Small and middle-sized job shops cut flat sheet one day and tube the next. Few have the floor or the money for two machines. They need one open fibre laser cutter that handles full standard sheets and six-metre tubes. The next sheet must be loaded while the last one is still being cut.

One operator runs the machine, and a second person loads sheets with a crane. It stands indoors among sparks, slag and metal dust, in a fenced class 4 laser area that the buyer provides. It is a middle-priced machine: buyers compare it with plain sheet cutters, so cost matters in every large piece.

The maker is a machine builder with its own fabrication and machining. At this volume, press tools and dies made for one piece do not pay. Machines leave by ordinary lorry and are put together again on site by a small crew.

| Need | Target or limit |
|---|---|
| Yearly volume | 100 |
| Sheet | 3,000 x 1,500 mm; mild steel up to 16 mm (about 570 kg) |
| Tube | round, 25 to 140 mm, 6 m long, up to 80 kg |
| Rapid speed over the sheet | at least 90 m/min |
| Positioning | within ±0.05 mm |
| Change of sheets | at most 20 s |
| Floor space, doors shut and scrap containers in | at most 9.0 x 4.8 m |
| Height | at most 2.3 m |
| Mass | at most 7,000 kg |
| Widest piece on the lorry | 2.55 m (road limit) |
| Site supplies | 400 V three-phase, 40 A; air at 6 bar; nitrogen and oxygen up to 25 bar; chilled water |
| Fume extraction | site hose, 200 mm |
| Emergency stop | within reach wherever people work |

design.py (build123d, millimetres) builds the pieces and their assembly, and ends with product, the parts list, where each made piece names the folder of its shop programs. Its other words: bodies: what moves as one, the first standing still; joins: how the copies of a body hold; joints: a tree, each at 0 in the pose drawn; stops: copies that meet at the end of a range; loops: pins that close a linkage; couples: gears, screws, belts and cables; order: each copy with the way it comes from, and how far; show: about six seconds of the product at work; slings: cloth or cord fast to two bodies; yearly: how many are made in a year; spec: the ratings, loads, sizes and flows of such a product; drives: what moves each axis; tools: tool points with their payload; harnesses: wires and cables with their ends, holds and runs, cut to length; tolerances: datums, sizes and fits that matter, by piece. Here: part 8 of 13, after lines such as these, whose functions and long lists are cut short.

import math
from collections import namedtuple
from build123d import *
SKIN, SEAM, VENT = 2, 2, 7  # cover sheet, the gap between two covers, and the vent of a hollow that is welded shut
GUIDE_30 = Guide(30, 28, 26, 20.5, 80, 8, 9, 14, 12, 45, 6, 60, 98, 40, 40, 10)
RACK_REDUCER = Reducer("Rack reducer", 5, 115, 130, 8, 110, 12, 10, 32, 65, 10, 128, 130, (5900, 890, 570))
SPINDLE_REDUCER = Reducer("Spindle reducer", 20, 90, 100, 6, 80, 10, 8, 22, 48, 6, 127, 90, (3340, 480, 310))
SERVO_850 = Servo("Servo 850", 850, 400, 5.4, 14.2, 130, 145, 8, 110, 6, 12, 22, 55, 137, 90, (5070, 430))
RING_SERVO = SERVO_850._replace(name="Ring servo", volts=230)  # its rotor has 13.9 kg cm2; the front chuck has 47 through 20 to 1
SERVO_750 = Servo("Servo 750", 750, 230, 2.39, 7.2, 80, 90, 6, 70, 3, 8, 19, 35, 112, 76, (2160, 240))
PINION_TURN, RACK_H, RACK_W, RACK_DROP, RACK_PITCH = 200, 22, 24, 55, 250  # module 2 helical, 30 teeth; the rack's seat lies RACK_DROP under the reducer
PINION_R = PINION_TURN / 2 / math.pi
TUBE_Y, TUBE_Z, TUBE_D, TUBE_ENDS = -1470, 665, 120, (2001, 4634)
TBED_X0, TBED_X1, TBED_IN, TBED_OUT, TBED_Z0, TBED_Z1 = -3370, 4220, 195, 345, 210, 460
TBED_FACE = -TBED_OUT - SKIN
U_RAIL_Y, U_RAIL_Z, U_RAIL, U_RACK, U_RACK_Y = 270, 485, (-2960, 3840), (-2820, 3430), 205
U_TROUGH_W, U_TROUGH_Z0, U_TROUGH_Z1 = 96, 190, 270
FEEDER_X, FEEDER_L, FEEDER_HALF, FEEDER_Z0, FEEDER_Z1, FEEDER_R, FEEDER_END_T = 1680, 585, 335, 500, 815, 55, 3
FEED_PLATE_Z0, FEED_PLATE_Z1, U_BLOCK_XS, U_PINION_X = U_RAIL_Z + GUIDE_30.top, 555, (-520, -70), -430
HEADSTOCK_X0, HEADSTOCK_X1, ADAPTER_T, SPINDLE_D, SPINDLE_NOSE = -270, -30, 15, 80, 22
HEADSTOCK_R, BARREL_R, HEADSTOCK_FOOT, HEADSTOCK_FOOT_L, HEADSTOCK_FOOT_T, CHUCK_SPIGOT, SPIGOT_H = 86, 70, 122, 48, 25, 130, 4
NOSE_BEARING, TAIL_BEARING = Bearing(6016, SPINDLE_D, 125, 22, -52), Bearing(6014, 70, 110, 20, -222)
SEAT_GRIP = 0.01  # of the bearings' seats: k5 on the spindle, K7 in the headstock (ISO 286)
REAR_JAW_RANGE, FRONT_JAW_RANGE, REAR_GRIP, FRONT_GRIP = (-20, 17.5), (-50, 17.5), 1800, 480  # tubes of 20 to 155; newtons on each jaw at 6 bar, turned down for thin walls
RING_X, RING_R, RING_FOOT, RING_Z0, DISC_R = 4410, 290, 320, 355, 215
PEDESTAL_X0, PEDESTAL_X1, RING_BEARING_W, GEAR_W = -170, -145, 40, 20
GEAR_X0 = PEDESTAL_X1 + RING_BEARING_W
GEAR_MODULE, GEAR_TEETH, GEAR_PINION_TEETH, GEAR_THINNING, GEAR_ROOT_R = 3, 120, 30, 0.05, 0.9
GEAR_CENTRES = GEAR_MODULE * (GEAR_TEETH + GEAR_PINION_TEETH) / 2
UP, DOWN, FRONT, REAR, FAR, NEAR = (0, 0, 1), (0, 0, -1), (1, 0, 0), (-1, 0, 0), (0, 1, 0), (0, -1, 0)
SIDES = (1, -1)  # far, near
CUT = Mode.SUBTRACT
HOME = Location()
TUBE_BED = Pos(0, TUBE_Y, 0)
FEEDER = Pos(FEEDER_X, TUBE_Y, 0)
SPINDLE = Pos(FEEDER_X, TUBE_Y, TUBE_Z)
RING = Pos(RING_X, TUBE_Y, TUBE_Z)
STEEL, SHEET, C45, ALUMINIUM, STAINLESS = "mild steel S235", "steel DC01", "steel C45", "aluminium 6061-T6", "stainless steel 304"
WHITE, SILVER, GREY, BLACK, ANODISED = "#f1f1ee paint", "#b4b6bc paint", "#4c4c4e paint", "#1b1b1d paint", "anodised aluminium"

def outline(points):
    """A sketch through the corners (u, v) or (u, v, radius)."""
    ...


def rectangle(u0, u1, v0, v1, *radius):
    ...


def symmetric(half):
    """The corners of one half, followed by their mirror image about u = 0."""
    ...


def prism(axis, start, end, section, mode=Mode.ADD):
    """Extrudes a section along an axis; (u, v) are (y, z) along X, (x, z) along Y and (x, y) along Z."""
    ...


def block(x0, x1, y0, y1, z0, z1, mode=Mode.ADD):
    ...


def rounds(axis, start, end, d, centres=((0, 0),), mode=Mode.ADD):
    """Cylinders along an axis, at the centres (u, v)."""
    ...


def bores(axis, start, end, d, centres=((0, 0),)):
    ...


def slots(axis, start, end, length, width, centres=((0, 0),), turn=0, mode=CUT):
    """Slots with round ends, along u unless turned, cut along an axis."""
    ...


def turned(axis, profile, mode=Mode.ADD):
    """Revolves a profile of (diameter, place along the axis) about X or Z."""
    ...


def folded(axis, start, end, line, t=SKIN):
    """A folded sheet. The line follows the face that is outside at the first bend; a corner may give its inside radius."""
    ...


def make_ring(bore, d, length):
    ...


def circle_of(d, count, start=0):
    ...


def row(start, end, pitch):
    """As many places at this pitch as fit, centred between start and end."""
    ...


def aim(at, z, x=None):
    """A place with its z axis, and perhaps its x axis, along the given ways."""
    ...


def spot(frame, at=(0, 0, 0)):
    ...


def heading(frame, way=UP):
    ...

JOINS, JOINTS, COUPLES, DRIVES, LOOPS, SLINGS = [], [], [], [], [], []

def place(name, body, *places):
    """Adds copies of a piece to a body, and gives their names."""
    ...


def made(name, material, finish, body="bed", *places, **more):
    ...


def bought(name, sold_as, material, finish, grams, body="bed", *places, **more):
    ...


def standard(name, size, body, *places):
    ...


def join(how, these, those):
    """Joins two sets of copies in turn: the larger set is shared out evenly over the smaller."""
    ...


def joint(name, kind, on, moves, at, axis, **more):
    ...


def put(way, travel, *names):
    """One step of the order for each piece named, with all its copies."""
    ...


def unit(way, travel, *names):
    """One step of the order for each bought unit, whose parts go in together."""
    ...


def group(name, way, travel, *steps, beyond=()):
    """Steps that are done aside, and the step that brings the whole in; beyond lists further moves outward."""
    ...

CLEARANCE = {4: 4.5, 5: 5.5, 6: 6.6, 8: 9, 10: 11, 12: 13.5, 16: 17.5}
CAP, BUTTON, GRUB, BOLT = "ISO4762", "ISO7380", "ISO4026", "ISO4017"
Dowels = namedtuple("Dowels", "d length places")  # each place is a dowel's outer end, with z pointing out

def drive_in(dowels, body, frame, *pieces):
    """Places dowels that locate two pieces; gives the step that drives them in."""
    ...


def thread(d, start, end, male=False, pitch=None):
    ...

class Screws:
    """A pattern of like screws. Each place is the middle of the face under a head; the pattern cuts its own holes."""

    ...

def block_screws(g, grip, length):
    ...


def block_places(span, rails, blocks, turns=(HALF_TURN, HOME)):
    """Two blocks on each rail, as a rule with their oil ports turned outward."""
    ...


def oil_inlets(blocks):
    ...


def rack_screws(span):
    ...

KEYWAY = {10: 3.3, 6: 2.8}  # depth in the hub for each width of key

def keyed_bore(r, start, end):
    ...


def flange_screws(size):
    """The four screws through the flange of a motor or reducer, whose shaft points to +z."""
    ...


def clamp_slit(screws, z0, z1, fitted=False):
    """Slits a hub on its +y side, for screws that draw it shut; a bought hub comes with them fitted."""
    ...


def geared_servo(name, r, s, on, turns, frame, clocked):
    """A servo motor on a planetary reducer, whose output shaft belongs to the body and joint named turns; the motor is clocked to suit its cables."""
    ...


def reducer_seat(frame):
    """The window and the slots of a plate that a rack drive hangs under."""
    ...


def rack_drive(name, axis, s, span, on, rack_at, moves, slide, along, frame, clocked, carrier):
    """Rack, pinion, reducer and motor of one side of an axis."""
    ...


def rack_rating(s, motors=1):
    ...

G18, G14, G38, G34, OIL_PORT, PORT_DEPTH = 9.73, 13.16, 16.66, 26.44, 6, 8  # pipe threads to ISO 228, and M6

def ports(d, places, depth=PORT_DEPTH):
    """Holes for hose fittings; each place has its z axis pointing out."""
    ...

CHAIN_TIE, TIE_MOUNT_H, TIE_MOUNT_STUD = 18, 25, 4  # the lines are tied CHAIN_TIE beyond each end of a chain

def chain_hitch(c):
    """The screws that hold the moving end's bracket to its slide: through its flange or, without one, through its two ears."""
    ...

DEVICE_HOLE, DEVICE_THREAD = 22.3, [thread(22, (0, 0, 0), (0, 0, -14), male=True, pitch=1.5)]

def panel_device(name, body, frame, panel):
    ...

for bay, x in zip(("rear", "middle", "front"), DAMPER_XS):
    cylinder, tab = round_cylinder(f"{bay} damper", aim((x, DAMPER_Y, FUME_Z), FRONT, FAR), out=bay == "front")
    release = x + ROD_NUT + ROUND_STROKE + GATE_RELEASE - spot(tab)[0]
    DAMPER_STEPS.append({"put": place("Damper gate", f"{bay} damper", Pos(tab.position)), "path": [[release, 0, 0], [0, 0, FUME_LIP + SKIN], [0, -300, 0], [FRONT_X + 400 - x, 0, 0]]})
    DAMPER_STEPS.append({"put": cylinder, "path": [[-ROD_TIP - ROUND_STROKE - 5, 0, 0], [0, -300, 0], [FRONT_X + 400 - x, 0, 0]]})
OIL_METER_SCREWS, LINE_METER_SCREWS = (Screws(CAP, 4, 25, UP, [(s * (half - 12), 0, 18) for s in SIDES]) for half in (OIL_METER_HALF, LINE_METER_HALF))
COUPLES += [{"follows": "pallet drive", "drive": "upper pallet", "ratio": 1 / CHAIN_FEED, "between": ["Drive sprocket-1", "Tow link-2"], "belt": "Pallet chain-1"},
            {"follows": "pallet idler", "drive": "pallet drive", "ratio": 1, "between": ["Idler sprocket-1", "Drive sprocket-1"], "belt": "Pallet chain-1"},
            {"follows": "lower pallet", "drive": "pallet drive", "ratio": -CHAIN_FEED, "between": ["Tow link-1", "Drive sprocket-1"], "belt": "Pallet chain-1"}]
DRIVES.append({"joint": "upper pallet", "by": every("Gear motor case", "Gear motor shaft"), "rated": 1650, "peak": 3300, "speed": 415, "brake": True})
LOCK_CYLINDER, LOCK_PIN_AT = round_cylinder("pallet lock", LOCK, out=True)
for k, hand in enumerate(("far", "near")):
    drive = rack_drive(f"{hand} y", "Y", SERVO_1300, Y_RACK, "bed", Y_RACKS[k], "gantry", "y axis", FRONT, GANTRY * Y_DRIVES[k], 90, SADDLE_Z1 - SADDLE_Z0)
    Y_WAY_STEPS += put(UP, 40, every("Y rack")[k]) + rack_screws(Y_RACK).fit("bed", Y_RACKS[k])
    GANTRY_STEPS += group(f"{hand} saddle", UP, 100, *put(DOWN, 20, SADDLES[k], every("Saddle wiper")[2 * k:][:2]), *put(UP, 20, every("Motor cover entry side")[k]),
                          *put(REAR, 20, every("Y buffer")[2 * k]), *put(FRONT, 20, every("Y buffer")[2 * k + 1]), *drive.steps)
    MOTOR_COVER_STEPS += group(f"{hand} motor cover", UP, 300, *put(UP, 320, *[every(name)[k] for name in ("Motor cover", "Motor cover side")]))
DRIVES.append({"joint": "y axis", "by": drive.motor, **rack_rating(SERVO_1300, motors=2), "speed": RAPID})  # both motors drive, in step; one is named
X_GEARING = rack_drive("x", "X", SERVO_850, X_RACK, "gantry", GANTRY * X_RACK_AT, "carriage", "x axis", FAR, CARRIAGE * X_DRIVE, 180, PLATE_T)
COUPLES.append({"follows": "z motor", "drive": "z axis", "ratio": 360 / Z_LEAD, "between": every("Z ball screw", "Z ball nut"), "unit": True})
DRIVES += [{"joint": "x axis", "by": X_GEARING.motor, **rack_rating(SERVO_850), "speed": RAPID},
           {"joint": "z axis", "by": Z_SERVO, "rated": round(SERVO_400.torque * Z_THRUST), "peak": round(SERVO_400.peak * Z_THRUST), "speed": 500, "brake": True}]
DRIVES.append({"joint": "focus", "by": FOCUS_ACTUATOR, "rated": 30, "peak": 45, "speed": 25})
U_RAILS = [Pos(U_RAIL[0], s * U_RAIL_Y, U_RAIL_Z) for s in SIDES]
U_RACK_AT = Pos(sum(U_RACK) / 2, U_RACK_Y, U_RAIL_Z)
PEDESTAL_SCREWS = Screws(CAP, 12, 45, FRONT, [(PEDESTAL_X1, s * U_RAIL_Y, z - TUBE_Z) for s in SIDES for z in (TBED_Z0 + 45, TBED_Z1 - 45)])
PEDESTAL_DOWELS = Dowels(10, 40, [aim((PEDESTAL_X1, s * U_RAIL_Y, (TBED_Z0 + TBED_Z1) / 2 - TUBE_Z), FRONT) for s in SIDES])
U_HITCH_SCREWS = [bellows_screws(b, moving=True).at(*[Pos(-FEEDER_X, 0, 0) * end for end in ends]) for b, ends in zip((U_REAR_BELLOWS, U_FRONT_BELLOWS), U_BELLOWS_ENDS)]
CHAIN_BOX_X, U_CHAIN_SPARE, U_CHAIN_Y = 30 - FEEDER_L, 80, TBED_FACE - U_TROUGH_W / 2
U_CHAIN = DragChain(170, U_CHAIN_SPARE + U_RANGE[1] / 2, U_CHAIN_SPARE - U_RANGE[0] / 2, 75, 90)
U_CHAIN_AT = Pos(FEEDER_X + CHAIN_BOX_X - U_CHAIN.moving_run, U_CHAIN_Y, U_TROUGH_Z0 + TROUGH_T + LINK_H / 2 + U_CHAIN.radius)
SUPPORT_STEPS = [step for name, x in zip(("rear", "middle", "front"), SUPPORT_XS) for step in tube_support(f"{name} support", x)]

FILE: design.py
# ---------------------------------------------------------------- Feed carriage and rear chuck

U_DRIVE = aim((U_PINION_X, U_RACK_Y - PINION_R, U_RAIL_Z + RACK_DROP), DOWN)
FEED_RECESS = rectangle(U_PINION_X - 102, U_PINION_X + 102, spot(U_DRIVE)[1] - 66, spot(U_DRIVE)[1] + 66, 8)  # for the mesh plate
U_BLOCK_SCREWS = block_screws(GUIDE_30, 16, 25).at(*block_places(U_RAIL, U_RAILS, U_BLOCK_XS))
HEADSTOCK_SCREWS = Screws(CAP, 12, 45, DOWN, [(x, s * 105, FEED_PLATE_Z0) for x in (HEADSTOCK_X0 + HEADSTOCK_FOOT_L / 2, HEADSTOCK_X1 - HEADSTOCK_FOOT_L / 2) for s in SIDES])
HEADSTOCK_DOWELS = Dowels(10, 40, [aim((spot(screw)[0], s * 75, FEED_PLATE_Z0), DOWN) for screw, s in zip(HEADSTOCK_SCREWS.places[::2], SIDES)])
ADAPTER_SCREWS = Screws(CAP, 8, 30, REAR, [(HEADSTOCK_X0 - ADAPTER_T, y, z) for y, z in circle_of(148, 4, 45)])
SPINDLE_DRIVE = aim((HEADSTOCK_X0 - ADAPTER_T, 0, 0), FRONT, DOWN)
CHAIN_BOX, CHAIN_BOX_EAR = (CHAIN_BOX_X, CHAIN_BOX_X + 160, 520, 600), 22
FEEDER_COVER_SCREWS = Screws(BUTTON, 5, 10, places=[aim((x, s * FEEDER_HALF, FEED_PLATE_Z1 - 12), (0, s, 0)) for s, rear in zip(SIDES, (15 - FEEDER_L, CHAIN_BOX[1] + 45)) for x in (-25, rear)])
CHAIN_BOX_SCREWS = Screws(BUTTON, 5, 10, NEAR, [(x - s * 13, -FEEDER_HALF, FEED_PLATE_Z1 - 12) for x, s in zip(CHAIN_BOX, SIDES)])
FEEDER_FACE_SCREWS = Screws(BUTTON, 5, 10, FRONT, [(0, s * 140, FEED_PLATE_Z1 - 12) for s in SIDES])
CHUCK_VALVE, OIL_METER = Pos(-260, -215, FEED_PLATE_Z1), Pos(-400, -130, FEED_PLATE_Z1)
CHUCK_VALVE_SCREWS = Screws(CAP, 4, 25, UP, [(s * 13, -12, 17) for s in SIDES])
CHUCK_VALVE_INLET, CHUCK_VALVE_PORTS = aim((0, -17.5, 11), NEAR), [aim((s * 11.25, 17.5, 11), FAR) for s in SIDES]
CHUCK_GAUGE_PORT, FEED_TIE = aim((-38.5, 0, 11), REAR), (-455, -308)
FEED_OIL_PORTS = [aim((x, y, FEED_PLATE_Z1), UP) for x, y in [(x, s * U_RAIL_Y) for x in oil_inlets(U_BLOCK_XS) for s in SIDES] + [(U_PINION_X + 120, U_RACK_Y + 3)]]  # over blocks and rack
AIR_WAY, AIR_WAY_Y, AIR_GROOVE_XS, SEAL_XS, SEAL_W, SEAL_H = 6, 22, (-100, -130), (-85, -115, -145), 4.2, 5.5
HEADSTOCK_PORTS = [aim((x, 0, BARREL_R), UP) for x in AIR_GROOVE_XS]
FEEDER_DEVICES = {"Chuck gauge": (-220, 742), "Green button": (-266, 656), "Stop button": (-186, 656)}
U_TIE_MOUNT = (CHAIN_BOX_X + CHAIN_TIE, U_CHAIN_Y, CHAIN_BOX[2] + SKIN)
JAW_FACE, JAW_STEP, JAW_TIP = 295, TUBE_ENDS[0] - FEEDER_X, 365
SLEEVE_D, SLEEVE_L, SLEEVE_SLIT, CLAMP_D, CLAMP_W = 32, 26, 4, 66, 18  # the spindle's slit tail, and the collar that clamps it on the reducer's shaft
SPINDLE_CLAMP, CLAMP_SCREW = aim((HEADSTOCK_X0 + 6, 0, 0), FRONT), Screws(CAP, 8, 20, FRONT, [(6, 23, CLAMP_W / 2)])
QUARTERS = [Rot(90 * k, 0, 0) for k in range(4)]


def make_feed_plate():
    with BuildPart() as plate:
        block(FEEDER_END_T - FEEDER_L, -FEEDER_END_T, SKIN - FEEDER_HALF, FEEDER_HALF - SKIN, FEED_PLATE_Z0, FEED_PLATE_Z1)
        prism("Z", FEED_PLATE_Z0, spot(U_DRIVE)[2], FEED_RECESS, CUT)
        reducer_seat(U_DRIVE)
        U_BLOCK_SCREWS.clear(sunk=9)
        HEADSTOCK_SCREWS.clear()
        ports(HEADSTOCK_DOWELS.d, HEADSTOCK_DOWELS.places, HEADSTOCK_DOWELS.length)
        for screws in (FEEDER_COVER_SCREWS, CHAIN_BOX_SCREWS, FEEDER_FACE_SCREWS, *U_HITCH_SCREWS, CHUCK_VALVE_SCREWS.at(CHUCK_VALVE), OIL_METER_SCREWS.at(OIL_METER)):
            screws.tap()
        bores("Z", FEED_PLATE_Z0, FEED_PLATE_Z1, 7, [(FEED_TIE[0] + s * 9, FEED_TIE[1]) for s in SIDES])  # for a cable tie
        ports(OIL_PORT, FEED_OIL_PORTS, FEED_PLATE_Z1 - FEED_PLATE_Z0)
    return plate.part


def drafted_ends(middle, edge):
    """A plan whose ends lie so far beyond the headstock's, at the parting and at the foot's edges."""
    return [(x + s * out, s * y) for x, s in ((HEADSTOCK_X0, -1), (HEADSTOCK_X1, 1)) for out, y in ((edge, -HEADSTOCK_FOOT - 1), (middle, 0), (edge, HEADSTOCK_FOOT + 1))]


def headstock_casting(stock=0):
    """A barrel on two feet, parted on y = 0; the feet and any stock under them have draft."""
    foot, r, x0, x1 = FEED_PLATE_Z1 - TUBE_Z, HEADSTOCK_R, HEADSTOCK_X0 - 2 * stock, HEADSTOCK_X1 + 2 * stock
    prism("X", x0, x1, symmetric([(HEADSTOCK_FOOT, foot - stock), (HEADSTOCK_FOOT, foot + HEADSTOCK_FOOT_T, 4), (r, foot + HEADSTOCK_FOOT_T + 1, 6), (r, 0)]) + [(0, foot - 2 * stock)])
    rounds("X", x0, x1, 2 * r)
    prism("Z", -2 * r, 2 * r, drafted_ends(-HEADSTOCK_FOOT_L, 3 - HEADSTOCK_FOOT_L), CUT)
    rear, front, flare = HEADSTOCK_X0 + HEADSTOCK_FOOT_L, HEADSTOCK_X1 - HEADSTOCK_FOOT_L, 2 * BARREL_R + 24
    turned("X", [(0, rear - 4), (flare, rear - 4), (2 * BARREL_R, rear + 4, 6), (2 * BARREL_R, front - 4, 6), (flare, front + 4), (0, front + 4)])


def headstock_bore():
    """Adapter spigot, both bearing seats and the land of the rotary union between them, as (diameter, x)."""
    tail, nose, land = TAIL_BEARING, NOSE_BEARING, SPINDLE_D + 0.3
    steps = [(nose.d, HEADSTOCK_X0 + 2 * SPIGOT_H), (tail.d + 2, tail.x - 2), (tail.d - SEAT_GRIP, tail.x + tail.width), (tail.d - 10, SEAL_XS[-1] - 10), (land, SEAL_XS[0] + 10),
             (nose.d - 10, nose.x), (nose.d - SEAT_GRIP, HEADSTOCK_X1)]
    return [(d, x) for (d, end), start in zip(steps, [HEADSTOCK_X0] + [x for _, x in steps]) for x in (start, end)]


def headstock_grooves():
    """Two for air, between three for the rotary seals, each as corners (diameter, x)."""
    return [rectangle(SPINDLE_D, SPINDLE_D + 2 * deep, x - wide / 2, x + wide / 2) for xs, wide, deep in ((AIR_GROOVE_XS, 10, 5), (SEAL_XS, SEAL_W, SEAL_H)) for x in xs]


def make_headstock():
    with BuildPart() as headstock:
        headstock_casting()
        for profile in ([(0, HEADSTOCK_X0), *headstock_bore(), (0, HEADSTOCK_X1)], *headstock_grooves()):
            turned("X", profile, CUT)
        ports(G18, HEADSTOCK_PORTS, 10)
        ports(AIR_WAY, HEADSTOCK_PORTS, BARREL_R)
        HEADSTOCK_SCREWS.at(Pos(0, 0, -TUBE_Z)).tap(through=60)
        ADAPTER_SCREWS.tap()
        ports(HEADSTOCK_DOWELS.d, [Pos(0, 0, -TUBE_Z) * at for at in HEADSTOCK_DOWELS.places], HEADSTOCK_DOWELS.length + 6)
        bores("Z", 0, HEADSTOCK_R, 14, [spot(SPINDLE_CLAMP * CLAMP_SCREW.places[0])[:2]])  # for the clamp's key
    return headstock.part


def make_reducer_adapter():
    x = HEADSTOCK_X0
    with BuildPart() as adapter:  # takes a planetary square 90
        turned("X", [(SPINDLE_REDUCER.spigot, x - ADAPTER_T), (170, x - ADAPTER_T), (170, x), (NOSE_BEARING.d - 0.06, x), (NOSE_BEARING.d - 0.06, x + SPIGOT_H),
                     (SPINDLE_REDUCER.spigot, x + SPIGOT_H)])
        ADAPTER_SCREWS.clear()
        flange_screws(SPINDLE_REDUCER).at(SPINDLE_DRIVE).tap(through=30)
    return adapter.part


CHUCK_SCREWS = Screws(CAP, 10, 35, FRONT, [(SPINDLE_NOSE + 20, y, z) for y, z in circle_of(200, 4, 45)])
SPINDLE_TAIL, SPINDLE_FLANGE, SPINDLE_FACE, SPINDLE_SOCKET, SPINDLE_KEYWAY = spot(SPINDLE_CLAMP)[0], 226, SPINDLE_NOSE + SPIGOT_H, 40, 28
NOSE_SEAL, NOSE_SEAL_CORD, NOSE_SEAL_DEPTH = 8, 2, 1.3
SPINDLE_PITCH, SPINDLE_THREAD_END = 2, TAIL_BEARING.x + 2


def spindle_seats():
    """The tail bearing's seat and shoulder, a ramp that leads through the seals, their land and the nose bearing's seat, as (diameter, x)."""
    tail, back, ramp = TAIL_BEARING.bore, TAIL_BEARING.x + TAIL_BEARING.width, SEAL_XS[-1] - 15
    return [(tail, SPINDLE_THREAD_END), (tail + SEAT_GRIP, SPINDLE_THREAD_END + 1), (tail + SEAT_GRIP, back), (tail + 7, back), (tail + 7, ramp - 15), (SPINDLE_D, ramp),
            (SPINDLE_D, NOSE_BEARING.x - 3), (SPINDLE_D + SEAT_GRIP, NOSE_BEARING.x - 2), (SPINDLE_D + SEAT_GRIP, HEADSTOCK_X1)]


def sleeve_slit():
    return rectangle(SPINDLE_TAIL - SLEEVE_SLIT, SPINDLE_TAIL + SLEEVE_L - 2, -SLEEVE_SLIT / 2, SLEEVE_SLIT / 2)


def make_spindle():
    tail, spigot, root = TAIL_BEARING.bore, CHUCK_SPIGOT - 0.03, SPINDLE_TAIL + SLEEVE_L
    with BuildPart() as spindle:
        turned("X", [(0, SPINDLE_TAIL), (SLEEVE_D, SPINDLE_TAIL), (SLEEVE_D, root), (tail - 3, root), (tail, root + 1.5), *spindle_seats(), (92, HEADSTOCK_X1), (92, 2),
                     (SPINDLE_FLANGE, 2), (SPINDLE_FLANGE, SPINDLE_NOSE), (spigot, SPINDLE_NOSE), (spigot, SPINDLE_FACE - 1), (spigot - 2, SPINDLE_FACE), (0, SPINDLE_FACE)])
        bores("X", SPINDLE_TAIL, SPINDLE_TAIL + SPINDLE_SOCKET, SPINDLE_REDUCER.shaft)
        block(SPINDLE_TAIL, SPINDLE_TAIL + SPINDLE_KEYWAY, 0, SPINDLE_REDUCER.shaft / 2 + KEYWAY[SPINDLE_REDUCER.key], -SPINDLE_REDUCER.key / 2, SPINDLE_REDUCER.key / 2, CUT)
        prism("Z", -SLEEVE_D, SLEEVE_D, sleeve_slit(), CUT)
        for s, x in zip(SIDES, AIR_GROOVE_XS):  # air to close and to open the jaws
            bores("X", x - AIR_WAY, SPINDLE_FACE, AIR_WAY, [(s * AIR_WAY_Y, 0)])
            bores("Y", s * AIR_WAY_Y, s * SPINDLE_D, AIR_WAY - 1, [(x, 0)])
            bores("X", SPINDLE_FACE - NOSE_SEAL_DEPTH, SPINDLE_FACE, NOSE_SEAL + 2 * NOSE_SEAL_CORD, [(s * AIR_WAY_Y, 0)])
        CHUCK_SCREWS.tap(through=45)
    return spindle.part


def make_spindle_clamp():
    with BuildPart() as collar:
        add(make_ring(SLEEVE_D, CLAMP_D, CLAMP_W))
        clamp_slit(CLAMP_SCREW, 0, CLAMP_W)
    return collar.part


def make_chuck_valve():
    with BuildPart() as valve:
        block(-38.5, 47.5, -17.5, 17.5, 0, 22)
        block(47.5, 84.5, -14.5, 14.5, 0, 22)  # coil
        ports(G14, [CHUCK_VALVE_INLET, *CHUCK_VALVE_PORTS])
        ports(OIL_PORT, [CHUCK_GAUGE_PORT])
        CHUCK_VALVE_SCREWS.clear(sunk=5)
    return valve.part


def make_bearing_ring(face_d, race_d, width, play):
    """One ring of a sealed bearing; play is positive for the outer ring."""
    d, mid = race_d + play, width / 2
    with BuildPart() as ring:
        turned("X", [(face_d, 0), (d, 0), (d, mid - 5), (d + 10, mid), (d, mid + 5), (d, width), (face_d, width)])
    return ring.part


def make_outer_ring(b):
    return make_bearing_ring(b.d, b.bore + 20, b.width, 0.1)


def make_inner_ring(b):
    return make_bearing_ring(b.bore, b.bore + 20, b.width, -0.1)


def jaw_foot(play, start, end, mode=Mode.ADD, frames=(HOME,)):
    tee = outline([(x, y) for y, x in symmetric([(12 + play, JAW_FACE + 1), (12 + play, JAW_FACE - 12 + play), (18 + play, JAW_FACE - 12 + play), (18 + play, JAW_FACE - 24 - play)])])
    for frame in frames:
        extrude(frame * Pos(0, 0, start) * tee, amount=end - start, dir=heading(frame), mode=mode)


def make_rear_chuck_body():
    x, recess = SPINDLE_NOSE, SPINDLE_FACE + 0.2
    with BuildPart() as body:
        turned("X", [(0, recess), (CHUCK_SPIGOT, recess), (CHUCK_SPIGOT, x), (230, x), (230, x + 20), (170, x + 20), (170, 190), (140, 190), (140, JAW_FACE), (0, JAW_FACE)])
        bores("X", recess, recess + 30, AIR_WAY, [(s * AIR_WAY_Y, 0) for s in SIDES])
        with Locations(*[turn * Pos((190 + JAW_FACE) / 2, 0, 0) for turn in QUARTERS[:2]]):
            Box(JAW_FACE - 190, 60, 220)
        jaw_foot(0.05, 50 + REAR_JAW_RANGE[0], 85 + REAR_JAW_RANGE[1], CUT, QUARTERS)
        CHUCK_SCREWS.clear()
    return body.part


def make_rear_chuck_jaw():
    grip = TUBE_D / 2
    with BuildPart() as jaw:
        prism("X", JAW_FACE + 0.05, JAW_STEP, symmetric([(7, grip - 30), (18, grip - 19), (18, grip + 35)]))
        prism("X", JAW_STEP, JAW_TIP, symmetric([(7, grip), (18, grip + 8), (18, grip + 25)]))
        for x in row(JAW_STEP, JAW_TIP, 5):  # serrations
            prism("Y", -18, 18, [(x - 2, grip), (x, grip + 2), (x + 2, grip)], CUT)
        jaw_foot(0, 50, 85)
    return jaw.part


def make_feeder_cover():
    louvres = [(x, z) for x in row(-383, -51, 83) for z in row(555, 695, 20)]
    with BuildPart() as cover:
        folded("X", -FEEDER_L, 0, symmetric([(FEEDER_HALF, FEEDER_Z0), (FEEDER_HALF, FEEDER_Z1, FEEDER_R - SKIN)]))
        slots("Y", -FEEDER_HALF, FEEDER_HALF, 50, 7, louvres)
        prism("Y", -FEEDER_HALF, 0, rectangle(-FEEDER_L - 20, CHAIN_BOX[1] + CHAIN_BOX_EAR + 1, FEEDER_Z0 - 20, CHAIN_BOX[3] + 1, 4), CUT)  # open below: it lifts off past the chain box
        FEEDER_COVER_SCREWS.clear()
    return cover.part


def feeder_end(x):
    prism("X", x, x + FEEDER_END_T, symmetric([(FEEDER_HALF - SKIN, FEEDER_Z0 + 16), (FEEDER_HALF - SKIN, FEEDER_Z1 - SKIN, FEEDER_R - SKIN)]))
    for screws in U_HITCH_SCREWS:
        screws.clear()


def make_feeder_back():
    with BuildPart() as back:
        feeder_end(-FEEDER_L)
    return back.part


def make_feeder_face():
    with BuildPart() as face:
        feeder_end(-FEEDER_END_T)
        bores("X", -FEEDER_END_T, 0, 96, [(0, TUBE_Z)])
        bores("X", -FEEDER_END_T, 0, DEVICE_HOLE, FEEDER_DEVICES.values())
        FEEDER_FACE_SCREWS.clear()
    return face.part


def make_chain_box():
    """Screwed to the feed plate's edge, so that chain and lines stay in place when the cover comes off."""
    (x0, x1, z0, z1), edge, face, z = CHAIN_BOX, SKIN - FEEDER_HALF, TBED_FACE - U_TROUGH_W, spot(U_CHAIN_AT)[2] + U_CHAIN.radius
    with BuildPart() as box:
        folded("Z", z0 + 2 * SKIN, z1 - 2 * SKIN, [(x0 - CHAIN_BOX_EAR, edge), (x0 + SKIN, edge), (x0 + SKIN, face + SKIN), (x1 - SKIN, face + SKIN), (x1 - SKIN, edge), (x1 + CHAIN_BOX_EAR, edge)])
        folded("X", x0 + 2 * SKIN, x1 - 2 * SKIN, [(-FEEDER_HALF, z1), (face, z1), (face, z0), (face + 55, z0)])  # its floor is a lip
        prism("X", CHAIN_BOX_X, CHAIN_BOX_X + SKIN, rectangle(U_CHAIN_Y - 29, U_CHAIN_Y + 29, z - 18, z + 18, 6), CUT)
        bores("Z", z0, z0 + SKIN, TIE_MOUNT_STUD, [U_TIE_MOUNT[:2]])
        chain_hitch(U_CHAIN).at(Pos(-FEEDER_X, 0, 0) * U_CHAIN_AT).tap()
        CHAIN_BOX_SCREWS.clear()
    return box.part


def make_tube():
    with BuildPart() as tube:
        turned("X", rectangle(TUBE_D - 6, TUBE_D, *TUBE_ENDS))
    return tube.part


def chuck(name, sold_as, grams, jaw_finish, frame, jaw_range, grip, planes=(0, 0), **more):
    """A bought chuck on the body of its name, with a joint and a drive for each jaw; gives its parts."""
    body = name.lower()
    parts = bought(f"{name} body", sold_as, "steel and aluminium", "#28282a paint", grams[0], body, frame, **more)
    bought(f"{name} jaw", sold_as, "steel", jaw_finish, grams[1])
    for k, turn in enumerate(QUARTERS):  # opposite jaws are linked inside, and so centre the tube; each is listed by itself
        jaw = f"{body} jaw {k + 1}"
        parts += place(f"{name} jaw", jaw, frame * turn * Pos(planes[k % 2], 0, 0))
        joint(jaw, "slide", body, jaw, spot(frame), heading(frame * turn), range=list(jaw_range))
        DRIVES.append({"joint": jaw, "by": [parts[0], parts[-1]], "rated": grip, "peak": round(grip * 8 / 6), "speed": 50})
    return parts


FEED_GEARING = rack_drive("feed", "Feed", SERVO_850, U_RACK, "bed", TUBE_BED * U_RACK_AT, "feeder", "tube feed", FRONT, FEEDER * U_DRIVE, 90, FEED_PLATE_Z1 - U_RAIL_Z - RACK_DROP)
joint("rear chuck", "hinge", "feeder", "rear chuck", spot(SPINDLE), FRONT)
SPINDLE_GEARING = geared_servo("rear chuck", SPINDLE_REDUCER, SERVO_750, "feeder", "rear chuck", SPINDLE * SPINDLE_DRIVE, 180)
REAR_CHUCK = chuck("Rear chuck", "pneumatic four-jaw tube chuck 20 to 155, serrated stepped jaws on wedges, air cylinder 140", (38000, 750), "blackened steel", SPINDLE, REAR_JAW_RANGE, REAR_GRIP)
made("Feed plate", STEEL, BLACK, "feeder", FEEDER)
made("Headstock", "cast iron", BLACK, "feeder", SPINDLE)
made("Reducer adapter", STEEL, "blackened steel", "feeder", SPINDLE)
made("Spindle", C45, "blackened steel", "rear chuck", SPINDLE, threads=[thread(TAIL_BEARING.bore, (SPINDLE_TAIL + SLEEVE_L, 0, 0), (SPINDLE_THREAD_END, 0, 0), True, SPINDLE_PITCH)])
for end, b in (("Nose", NOSE_BEARING), ("Tail", TAIL_BEARING)):
    for ring, body, seat in (("outer", "feeder", "Headstock"), ("inner", "rear chuck", "Spindle")):
        bought(f"{end} bearing {ring}", f"sealed ball bearing {b.number}, {b.bore} x {b.d} x {b.width}", "bearing steel", "steel", {6016: 425, 6014: 300}[b.number], body, SPINDLE * Pos(b.x, 0, 0))
        join("press", f"{end} bearing {ring}", seat)
bought("Spindle nut", "self-locking bearing nut M70 x 2", "steel", "steel", 240, "rear chuck", SPINDLE * aim((TAIL_BEARING.x, 0, 0), REAR), threads=[thread(TAIL_BEARING.bore, (0, 0, 0), (0, 0, 12), pitch=SPINDLE_PITCH)])
bought("Union seal", f"PTFE rotary seal with O-ring, for a groove {SPINDLE_D} x {SPINDLE_D + 2 * SEAL_H:g} x {SEAL_W}", "PTFE and rubber", "black rubber", 10, "feeder",
       *[SPINDLE * aim((x - SEAL_W / 2, 0, 0), FRONT) for x in SEAL_XS], flexible=True)
bought("Spindle clamp", f"heavy clamping collar {SLEEVE_D} x {CLAMP_D} x {CLAMP_W}, M8", "steel", "blackened steel", 340, "rear chuck", SPINDLE * SPINDLE_CLAMP, threads=CLAMP_SCREW.threads(6.75, 16))
join("clamp", "Spindle clamp", "Spindle")
standard("Nose seal", f"ORING {NOSE_SEAL}x{NOSE_SEAL_CORD}", "rear chuck", *[SPINDLE * aim((SPINDLE_FACE + (0.2 - NOSE_SEAL_DEPTH) / 2, s * AIR_WAY_Y, 0), FRONT) for s in SIDES])
bought("Chuck valve", "direct-acting solenoid valve 5/2 with silencers, G1/4, 0 to 10 bar, 24 V 4.8 W; the jaws close at rest", "aluminium", "aluminium", 210, "feeder", FEEDER * CHUCK_VALVE)
(FEED_METER,), (FEED_MOUNT,) = place("Oil meter", "feeder", FEEDER * OIL_METER), place("Tie mount", "feeder", FEEDER * Pos(*U_TIE_MOUNT))
for name, finish in (("Feeder cover", WHITE), ("Feeder back", WHITE), ("Feeder face", BLACK), ("Chain box", WHITE)):
    made(name, SHEET, finish, "feeder", FEEDER)
bought("Chuck gauge", "panel pressure gauge 60, 0 to 10 bar", "steel and plastic", "grey plastic", 90, threads=DEVICE_THREAD)
bought("Green button", "push button 22 mm, 1 NO, 24 V", "pa6", "#6fae2e plastic", 35, threads=DEVICE_THREAD)
bought("Tube", f"steel tube {TUBE_D} x 3, the work", "steel", "zinc steel", 22800, "tube", Pos(0, TUBE_Y, TUBE_Z), prop=True)
joint("tube", "slide", "rear chuck", "tube", spot(SPINDLE), FRONT, range=[0, 2700], loose=True)
join("weld", "Feeder back", "Feeder cover")
CHUCK_SPEED = 600  # 100 rpm


def chuck_rating(s, efficiency):
    return {"rated": round(s.torque * SPINDLE_REDUCER.ratio * efficiency), "peak": round(s.peak * SPINDLE_REDUCER.ratio * efficiency), "speed": CHUCK_SPEED}


DRIVES += [{"joint": "tube feed", "by": FEED_GEARING.motor, **rack_rating(SERVO_850), "speed": 1000}, {"joint": "rear chuck", "by": SPINDLE_GEARING.motor, **chuck_rating(SERVO_750, 0.95)}]

# The nose bearing is pressed on by its inner ring while the spindle stands on its flange. The headstock is warmed to 60 C, so that the outer ring
# slides in without load, and a sleeve from the rear backs the tail bearing.
SPINDLE_STEPS = group("spindle", FRONT, 280, *put(UP, 0, "Spindle"), *put(REAR, 280, "Feeder face"), *unit(REAR, 250, "Nose bearing outer", "Nose bearing inner"))
HEADSTOCK_STEPS = (
    group("headstock", UP, 250, *put(UP, 0, "Headstock"), *put(FRONT, 130, "Union seal"), *unit(REAR, 80, "Tail bearing outer", "Tail bearing inner"),
          *SPINDLE_STEPS, *put(REAR, 60, "Spindle nut", "Spindle clamp", "Reducer adapter"),
          *ADAPTER_SCREWS.fit("feeder", SPINDLE), *SPINDLE_GEARING.steps, *CLAMP_SCREW.fit("rear chuck", SPINDLE * SPINDLE_CLAMP))
    + drive_in(HEADSTOCK_DOWELS, "feeder", FEEDER, "Feed plate") + HEADSTOCK_SCREWS.fit("feeder", FEEDER) + FEEDER_FACE_SCREWS.fit("feeder", FEEDER))
FEEDER_STEPS = (
    put(UP, 40, "Feed rack") + rack_screws(U_RACK).fit("bed", TUBE_BED * U_RACK_AT)
    + group("feed carriage", UP, 100, *put(UP, 0, "Feed plate"), *FEED_GEARING.steps, *HEADSTOCK_STEPS) + U_BLOCK_SCREWS.fit("feeder", FEEDER)
    + put(UP, 30, "Chuck valve", FEED_METER) + CHUCK_VALVE_SCREWS.fit("feeder", FEEDER * CHUCK_VALVE) + OIL_METER_SCREWS.fit("feeder", FEEDER * OIL_METER)
    + put(FRONT, 30, "Nose seal", REAR_CHUCK) + CHUCK_SCREWS.fit("rear chuck", SPINDLE)
    + [step for name, (y, z) in FEEDER_DEVICES.items() for step in panel_device(name, "feeder", FEEDER * aim((0, y, z), FRONT), FEEDER_END_T)]
    + group("chain box", NEAR, 40, *put(NEAR, 20, "Chain box"), {"put": [FEED_MOUNT], "path": [[0, 0, 10], [0, 25, 0], [0, 0, -70]]}) + CHAIN_BOX_SCREWS.fit("feeder", FEEDER)
    + group("feeder cover", UP, 330, *put(REAR, 20, "Feeder cover", "Feeder back")) + FEEDER_COVER_SCREWS.fit("feeder", FEEDER))


# ---------------------------------------------------------------- Front chuck

GEAR_X1, DRUM_R, DRUM_L, DRUM_Z0, ROLLER_XS = GEAR_X0 + GEAR_W, 225, 45, 550, (-18, -55)
RING_DRIVE_SINK = 12  # the reducer is let into the pedestal, so that its shaft reaches under the pinion's teeth
RING_DRIVE, RING_DRIVE_RECESS = aim((PEDESTAL_X0 + RING_DRIVE_SINK, 0, -GEAR_CENTRES), FRONT, FAR), rectangle(-59, 59, -GEAR_CENTRES - 59, 59 - GEAR_CENTRES, 8)
PEDESTAL_EYES = [aim(((PEDESTAL_X0 + PEDESTAL_X1) / 2, y, z), (0, y, z)) for y, z in circle_of(2 * RING_R, 6)[1:3]]  # for eye bolts M12
OUTER_RING_SCREWS = Screws(CAP, 10, 45, REAR, [(PEDESTAL_X0, y, z) for y, z in circle_of(350, 6)])
INNER_RING_SCREWS = Screws(CAP, 10, 80, REAR, [(PEDESTAL_X1, y, z) for y, z in circle_of(275, 4, 15)])
RING_HOOD_SCREWS = Screws(BUTTON, 5, 10, places=[aim(((PEDESTAL_X0 + PEDESTAL_X1) / 2, y, z), (0, y, z)) for y, z in circle_of(2 * RING_R, 3, 30)[:2]])
PLINTH_SCREWS = Screws(BUTTON, 5, 10, FAR, [((PEDESTAL_X0 + PEDESTAL_X1) / 2, RING_FOOT, z - TUBE_Z) for z in (TBED_Z0 + 20, RING_Z0 - 25)]).both_hands()
DRUM_SCREWS = Screws(CAP, 6, 55, REAR, [(PEDESTAL_X0 - DRUM_L, y, z) for y, z in circle_of(2 * DRUM_R - 24, 3, 30)[:2]])
GEAR_PINION_FACE, GEAR_PINION_HUB = [x - spot(RING_DRIVE)[0] for x in (GEAR_X0, GEAR_X1 - 1)], 62
PEDESTAL_BORE, RING_BORE, CHUCK_BORE = 315, 210, 200
RING_PILOT, RELIEF_R = RING_BORE - 0.06, 1.5
AIR_RING_XS, AIR_RING_LEGS = (GEAR_X1 + 5, GEAR_X1 + 40), [(s * 205, -150) for s in SIDES]
AIR_RING_SCREWS = Screws(CAP, 10, 45, REAR, [(PEDESTAL_X0, y, z) for y, z in AIR_RING_LEGS])
AIR_RING_PORTS = [aim((AIR_RING_XS[0], y, z), REAR) for y, z in ((-150, -177), (-130, -192))]


def arch(inset):
    """The hood's outline: a circle with tangents to the corners of its foot."""
    r, y, z = RING_R - inset, RING_FOOT - inset, RING_Z0 - TUBE_Z
    a = math.atan2(z, y) + math.acos(r / math.hypot(y, z))
    u, v = r * math.cos(a), r * math.sin(a)
    with BuildSketch(mode=Mode.PRIVATE) as sketch:
        with BuildLine():
            Polyline((-u, v), (-y, z), (y, z), (u, v))
            ThreePointArc((u, v), (0, r), (-u, v))
        make_face()
    return sketch.sketch


def gear_outline(teeth):
    """Involute spur teeth of 20 degrees."""
    r = GEAR_MODULE * teeth / 2
    base, tip, root = r * math.cos(math.radians(20)), r + GEAR_MODULE, r - 1.25 * GEAR_MODULE

    def involute(radius):
        a = math.acos(base / max(radius, base))
        return math.tan(a) - a

    def flank(radius, side):
        angle = side * (math.pi / 2 / teeth - GEAR_THINNING / 2 / r + involute(r) - involute(radius))
        return radius * math.cos(angle), radius * math.sin(angle)

    with BuildSketch(mode=Mode.PRIVATE) as tooth:
        with BuildLine():
            for side in SIDES:
                ThreePointArc(*[flank(radius, side) for radius in (max(root, base), r, tip)])
            Line(flank(tip, -1), flank(tip, 1))
            Polyline(flank(max(root, base), 1), flank(root - 1, 1), flank(root - 1, -1), flank(max(root, base), -1))
        make_face()
    with BuildSketch(mode=Mode.PRIVATE) as sketch:
        Circle(root)
        with PolarLocations(0, teeth):
            add(tooth.sketch)
        fillet([corner for corner in sketch.vertices() if math.isclose(math.hypot(corner.X, corner.Y), root, abs_tol=0.01)], GEAR_ROOT_R)
    return sketch.sketch


def make_pedestal():
    with BuildPart() as pedestal:
        prism("X", PEDESTAL_X0, PEDESTAL_X1, arch(SKIN))
        block(PEDESTAL_X0, PEDESTAL_X1, SKIN - RING_FOOT, RING_FOOT - SKIN, TBED_Z0 - TUBE_Z, RING_Z0 - TUBE_Z)
        bores("X", PEDESTAL_X0, PEDESTAL_X1, PEDESTAL_BORE)
        bores("X", PEDESTAL_X0, PEDESTAL_X1, 44, [(-140, -182)])  # for the air hoses
        bores("X", PEDESTAL_X0, PEDESTAL_X1, RACK_REDUCER.spigot, [(0, -GEAR_CENTRES)])
        prism("X", PEDESTAL_X0, spot(RING_DRIVE)[0], RING_DRIVE_RECESS, CUT)
        ports(PEDESTAL_DOWELS.d, PEDESTAL_DOWELS.places, PEDESTAL_DOWELS.length)
        ports(12, PEDESTAL_EYES, 30)
        for screws in (PEDESTAL_SCREWS, OUTER_RING_SCREWS, AIR_RING_SCREWS):
            screws.clear()
        for screws in (flange_screws(RACK_REDUCER).at(RING_DRIVE), RING_HOOD_SCREWS, PLINTH_SCREWS, DRUM_SCREWS):
            screws.tap()
    return pedestal.part


def make_roller_ring_outer():
    with BuildPart() as ring:
        add(make_bearing_ring(380, 300, RING_BEARING_W, 0.1))
        bores("X", RING_BEARING_W - 1, RING_BEARING_W, 380)
        turned("X", rectangle(PEDESTAL_BORE - 12, PEDESTAL_BORE - 0.06, -SPIGOT_H, 0))
        OUTER_RING_SCREWS.at(Pos(-PEDESTAL_X1, 0, 0)).tap()
    return ring.part


def make_roller_ring_inner():
    with BuildPart() as ring:
        add(make_bearing_ring(RING_BORE, 300, RING_BEARING_W, -0.1))
        INNER_RING_SCREWS.at(Pos(-PEDESTAL_X1, 0, 0)).clear()
    return ring.part


def make_ring_gear():
    with BuildPart() as gear:
        prism("X", GEAR_X0, GEAR_X1, gear_outline(GEAR_TEETH))
        rounds("X", GEAR_X0 - SPIGOT_H, GEAR_X1 + SPIGOT_H, RING_PILOT)  # pilots for the bearing and the chuck
        with Locations(*[aim((x, 0, 0), FRONT) for x in (GEAR_X0, GEAR_X1)]):
            Torus(RING_PILOT / 2 + RELIEF_R, RELIEF_R, mode=CUT)  # run-out for the grinding wheel
        bores("X", GEAR_X0 - SPIGOT_H, GEAR_X1 + SPIGOT_H, CHUCK_BORE)
        INNER_RING_SCREWS.clear()
    return gear.part


def make_gear_pinion():
    start, end = GEAR_PINION_FACE
    with BuildPart() as pinion:
        prism("Z", start, end, gear_outline(GEAR_PINION_TEETH))
        rounds("Z", RACK_REDUCER.spigot_h + 2, start, GEAR_PINION_HUB)
        fillet(pinion.faces().filter_by(Plane.XY).sort_by(Axis.Z)[1].inner_wires().edges(), RELIEF_R)
        keyed_bore(RACK_REDUCER, 0, end)
    return pinion.part


def make_front_chuck_body():
    with BuildPart() as body:
        turned("X", rectangle(CHUCK_BORE, 2 * DISC_R, GEAR_X1, 0))
        bores("X", GEAR_X1, GEAR_X1 + SPIGOT_H + 1, RING_BORE)
        prism("X", GEAR_X1 + 10, 0, rectangle(-122, 122, -122, 122, 50), CUT)
        with Locations(*[turn * Pos(ROLLER_XS[k % 2], 0, 0) for k, turn in enumerate(QUARTERS)]):
            with Locations((0, 0, 184 + sum(FRONT_JAW_RANGE) / 2)):
                Cylinder(16, 12 + FRONT_JAW_RANGE[1] - FRONT_JAW_RANGE[0], mode=CUT)
            with Locations((0, 0, 130)):
                Box(20.1, 20.1, 30, mode=CUT)
        INNER_RING_SCREWS.tap()
    return body.part


def make_front_chuck_air_ring():
    """The chuck's standing part, which passes the air to its turning body."""
    with BuildPart() as ring:
        turned("X", rectangle(2 * DISC_R + 0.2, 2 * DISC_R + 56, *AIR_RING_XS))
        rounds("X", PEDESTAL_X1, AIR_RING_XS[1], 30, AIR_RING_LEGS)
        ports(G18, AIR_RING_PORTS)
        AIR_RING_SCREWS.tap()
    return ring.part


def make_front_chuck_jaw():
    axle = TUBE_D / 2 + 15
    with BuildPart() as jaw:
        prism("X", -12, 12, symmetric([(10, 178), (10, 104), (58, 104), (58, axle - 10), (51, axle - 10), (51, axle + 17)]))
        rounds("Y", -50, 50, 30, [(0, axle)])
        rounds("Y", -55, 55, 12, [(0, axle)])
        rounds("Z", 178, 190, 31.9)
    return jaw.part


def make_ring_hood():
    with BuildPart() as hood:
        prism("X", PEDESTAL_X0, -SKIN, arch(0))
        prism("X", PEDESTAL_X0, -SKIN, arch(SKIN), CUT)
        RING_HOOD_SCREWS.clear()
    return hood.part


def make_ring_hood_face():
    with BuildPart() as face:
        prism("X", -SKIN, 0, arch(0))
        bores("X", -SKIN, 0, 2 * DISC_R + 4)
    return face.part


def make_ring_plinth():
    with BuildPart() as plinth:
        folded("Z", TBED_Z0 - 10 - TUBE_Z, RING_Z0 - 1 - TUBE_Z, [(PEDESTAL_X0, RING_FOOT), (0, RING_FOOT), (0, -RING_FOOT), (PEDESTAL_X0, -RING_FOOT)])
        PLINTH_SCREWS.clear()
    return plinth.part


def make_drum_band():
    z = DRUM_Z0 - TUBE_Z
    with BuildPart() as band:
        turned("X", rectangle(2 * (DRUM_R - SKIN), 2 * DRUM_R, PEDESTAL_X0 - DRUM_L + SKIN, PEDESTAL_X0))
        prism("X", PEDESTAL_X0 - DRUM_L, PEDESTAL_X0, [(0, 0)] + symmetric([(3 * math.sqrt(DRUM_R ** 2 - z ** 2), 3 * z)]), CUT)
    return band.part


def make_drum_spacer():
    return make_ring(CLEARANCE[DRUM_SCREWS.m], 12, DRUM_L - SKIN)


def make_drum_face():
    x = PEDESTAL_X0 - DRUM_L
    with BuildPart() as face:
        turned("X", rectangle(CHUCK_BORE, 2 * DRUM_R, x, x + SKIN))
        block(x, x + SKIN, -DRUM_R, DRUM_R, -DRUM_R, DRUM_Z0 - TUBE_Z, CUT)
        DRUM_SCREWS.clear()
    return face.part


joint("front chuck", "hinge", "bed", "front chuck", spot(RING), FRONT)
joint("gear pinion", "hinge", "bed", "gear pinion", spot(RING * RING_DRIVE), FRONT)
COUPLES.append({"follows": "gear pinion", "drive": "front chuck", "ratio": -GEAR_TEETH / GEAR_PINION_TEETH, "between": ["Gear pinion-1", "Ring gear-1"]})
RING_GEARING = geared_servo("front chuck", RACK_REDUCER, RING_SERVO, "bed", "gear pinion", RING * RING_DRIVE, 180)
THROUGH_CHUCK = "pneumatic through chuck 20 to 155 with air ring, four roller jaws on air cylinders 32"
FRONT_CHUCK = (chuck("Front chuck", THROUGH_CHUCK, (45000, 1000), "steel", RING, FRONT_JAW_RANGE, FRONT_GRIP, ROLLER_XS, threads=INNER_RING_SCREWS.threads(RING_BEARING_W + GEAR_W))
               + bought("Front chuck air ring", THROUGH_CHUCK, "aluminium", ANODISED, 4100, "bed", RING, threads=AIR_RING_SCREWS.threads(PEDESTAL_X1 - PEDESTAL_X0)))
ROLLER_RING = "sealed crossed roller bearing 210 x 380 x 40 with centring spigot"
bought("Roller ring outer", ROLLER_RING, "bearing steel", "steel", 11500, "bed", RING * Pos(PEDESTAL_X1, 0, 0), threads=OUTER_RING_SCREWS.at(Pos(-PEDESTAL_X1, 0, 0)).threads(25))
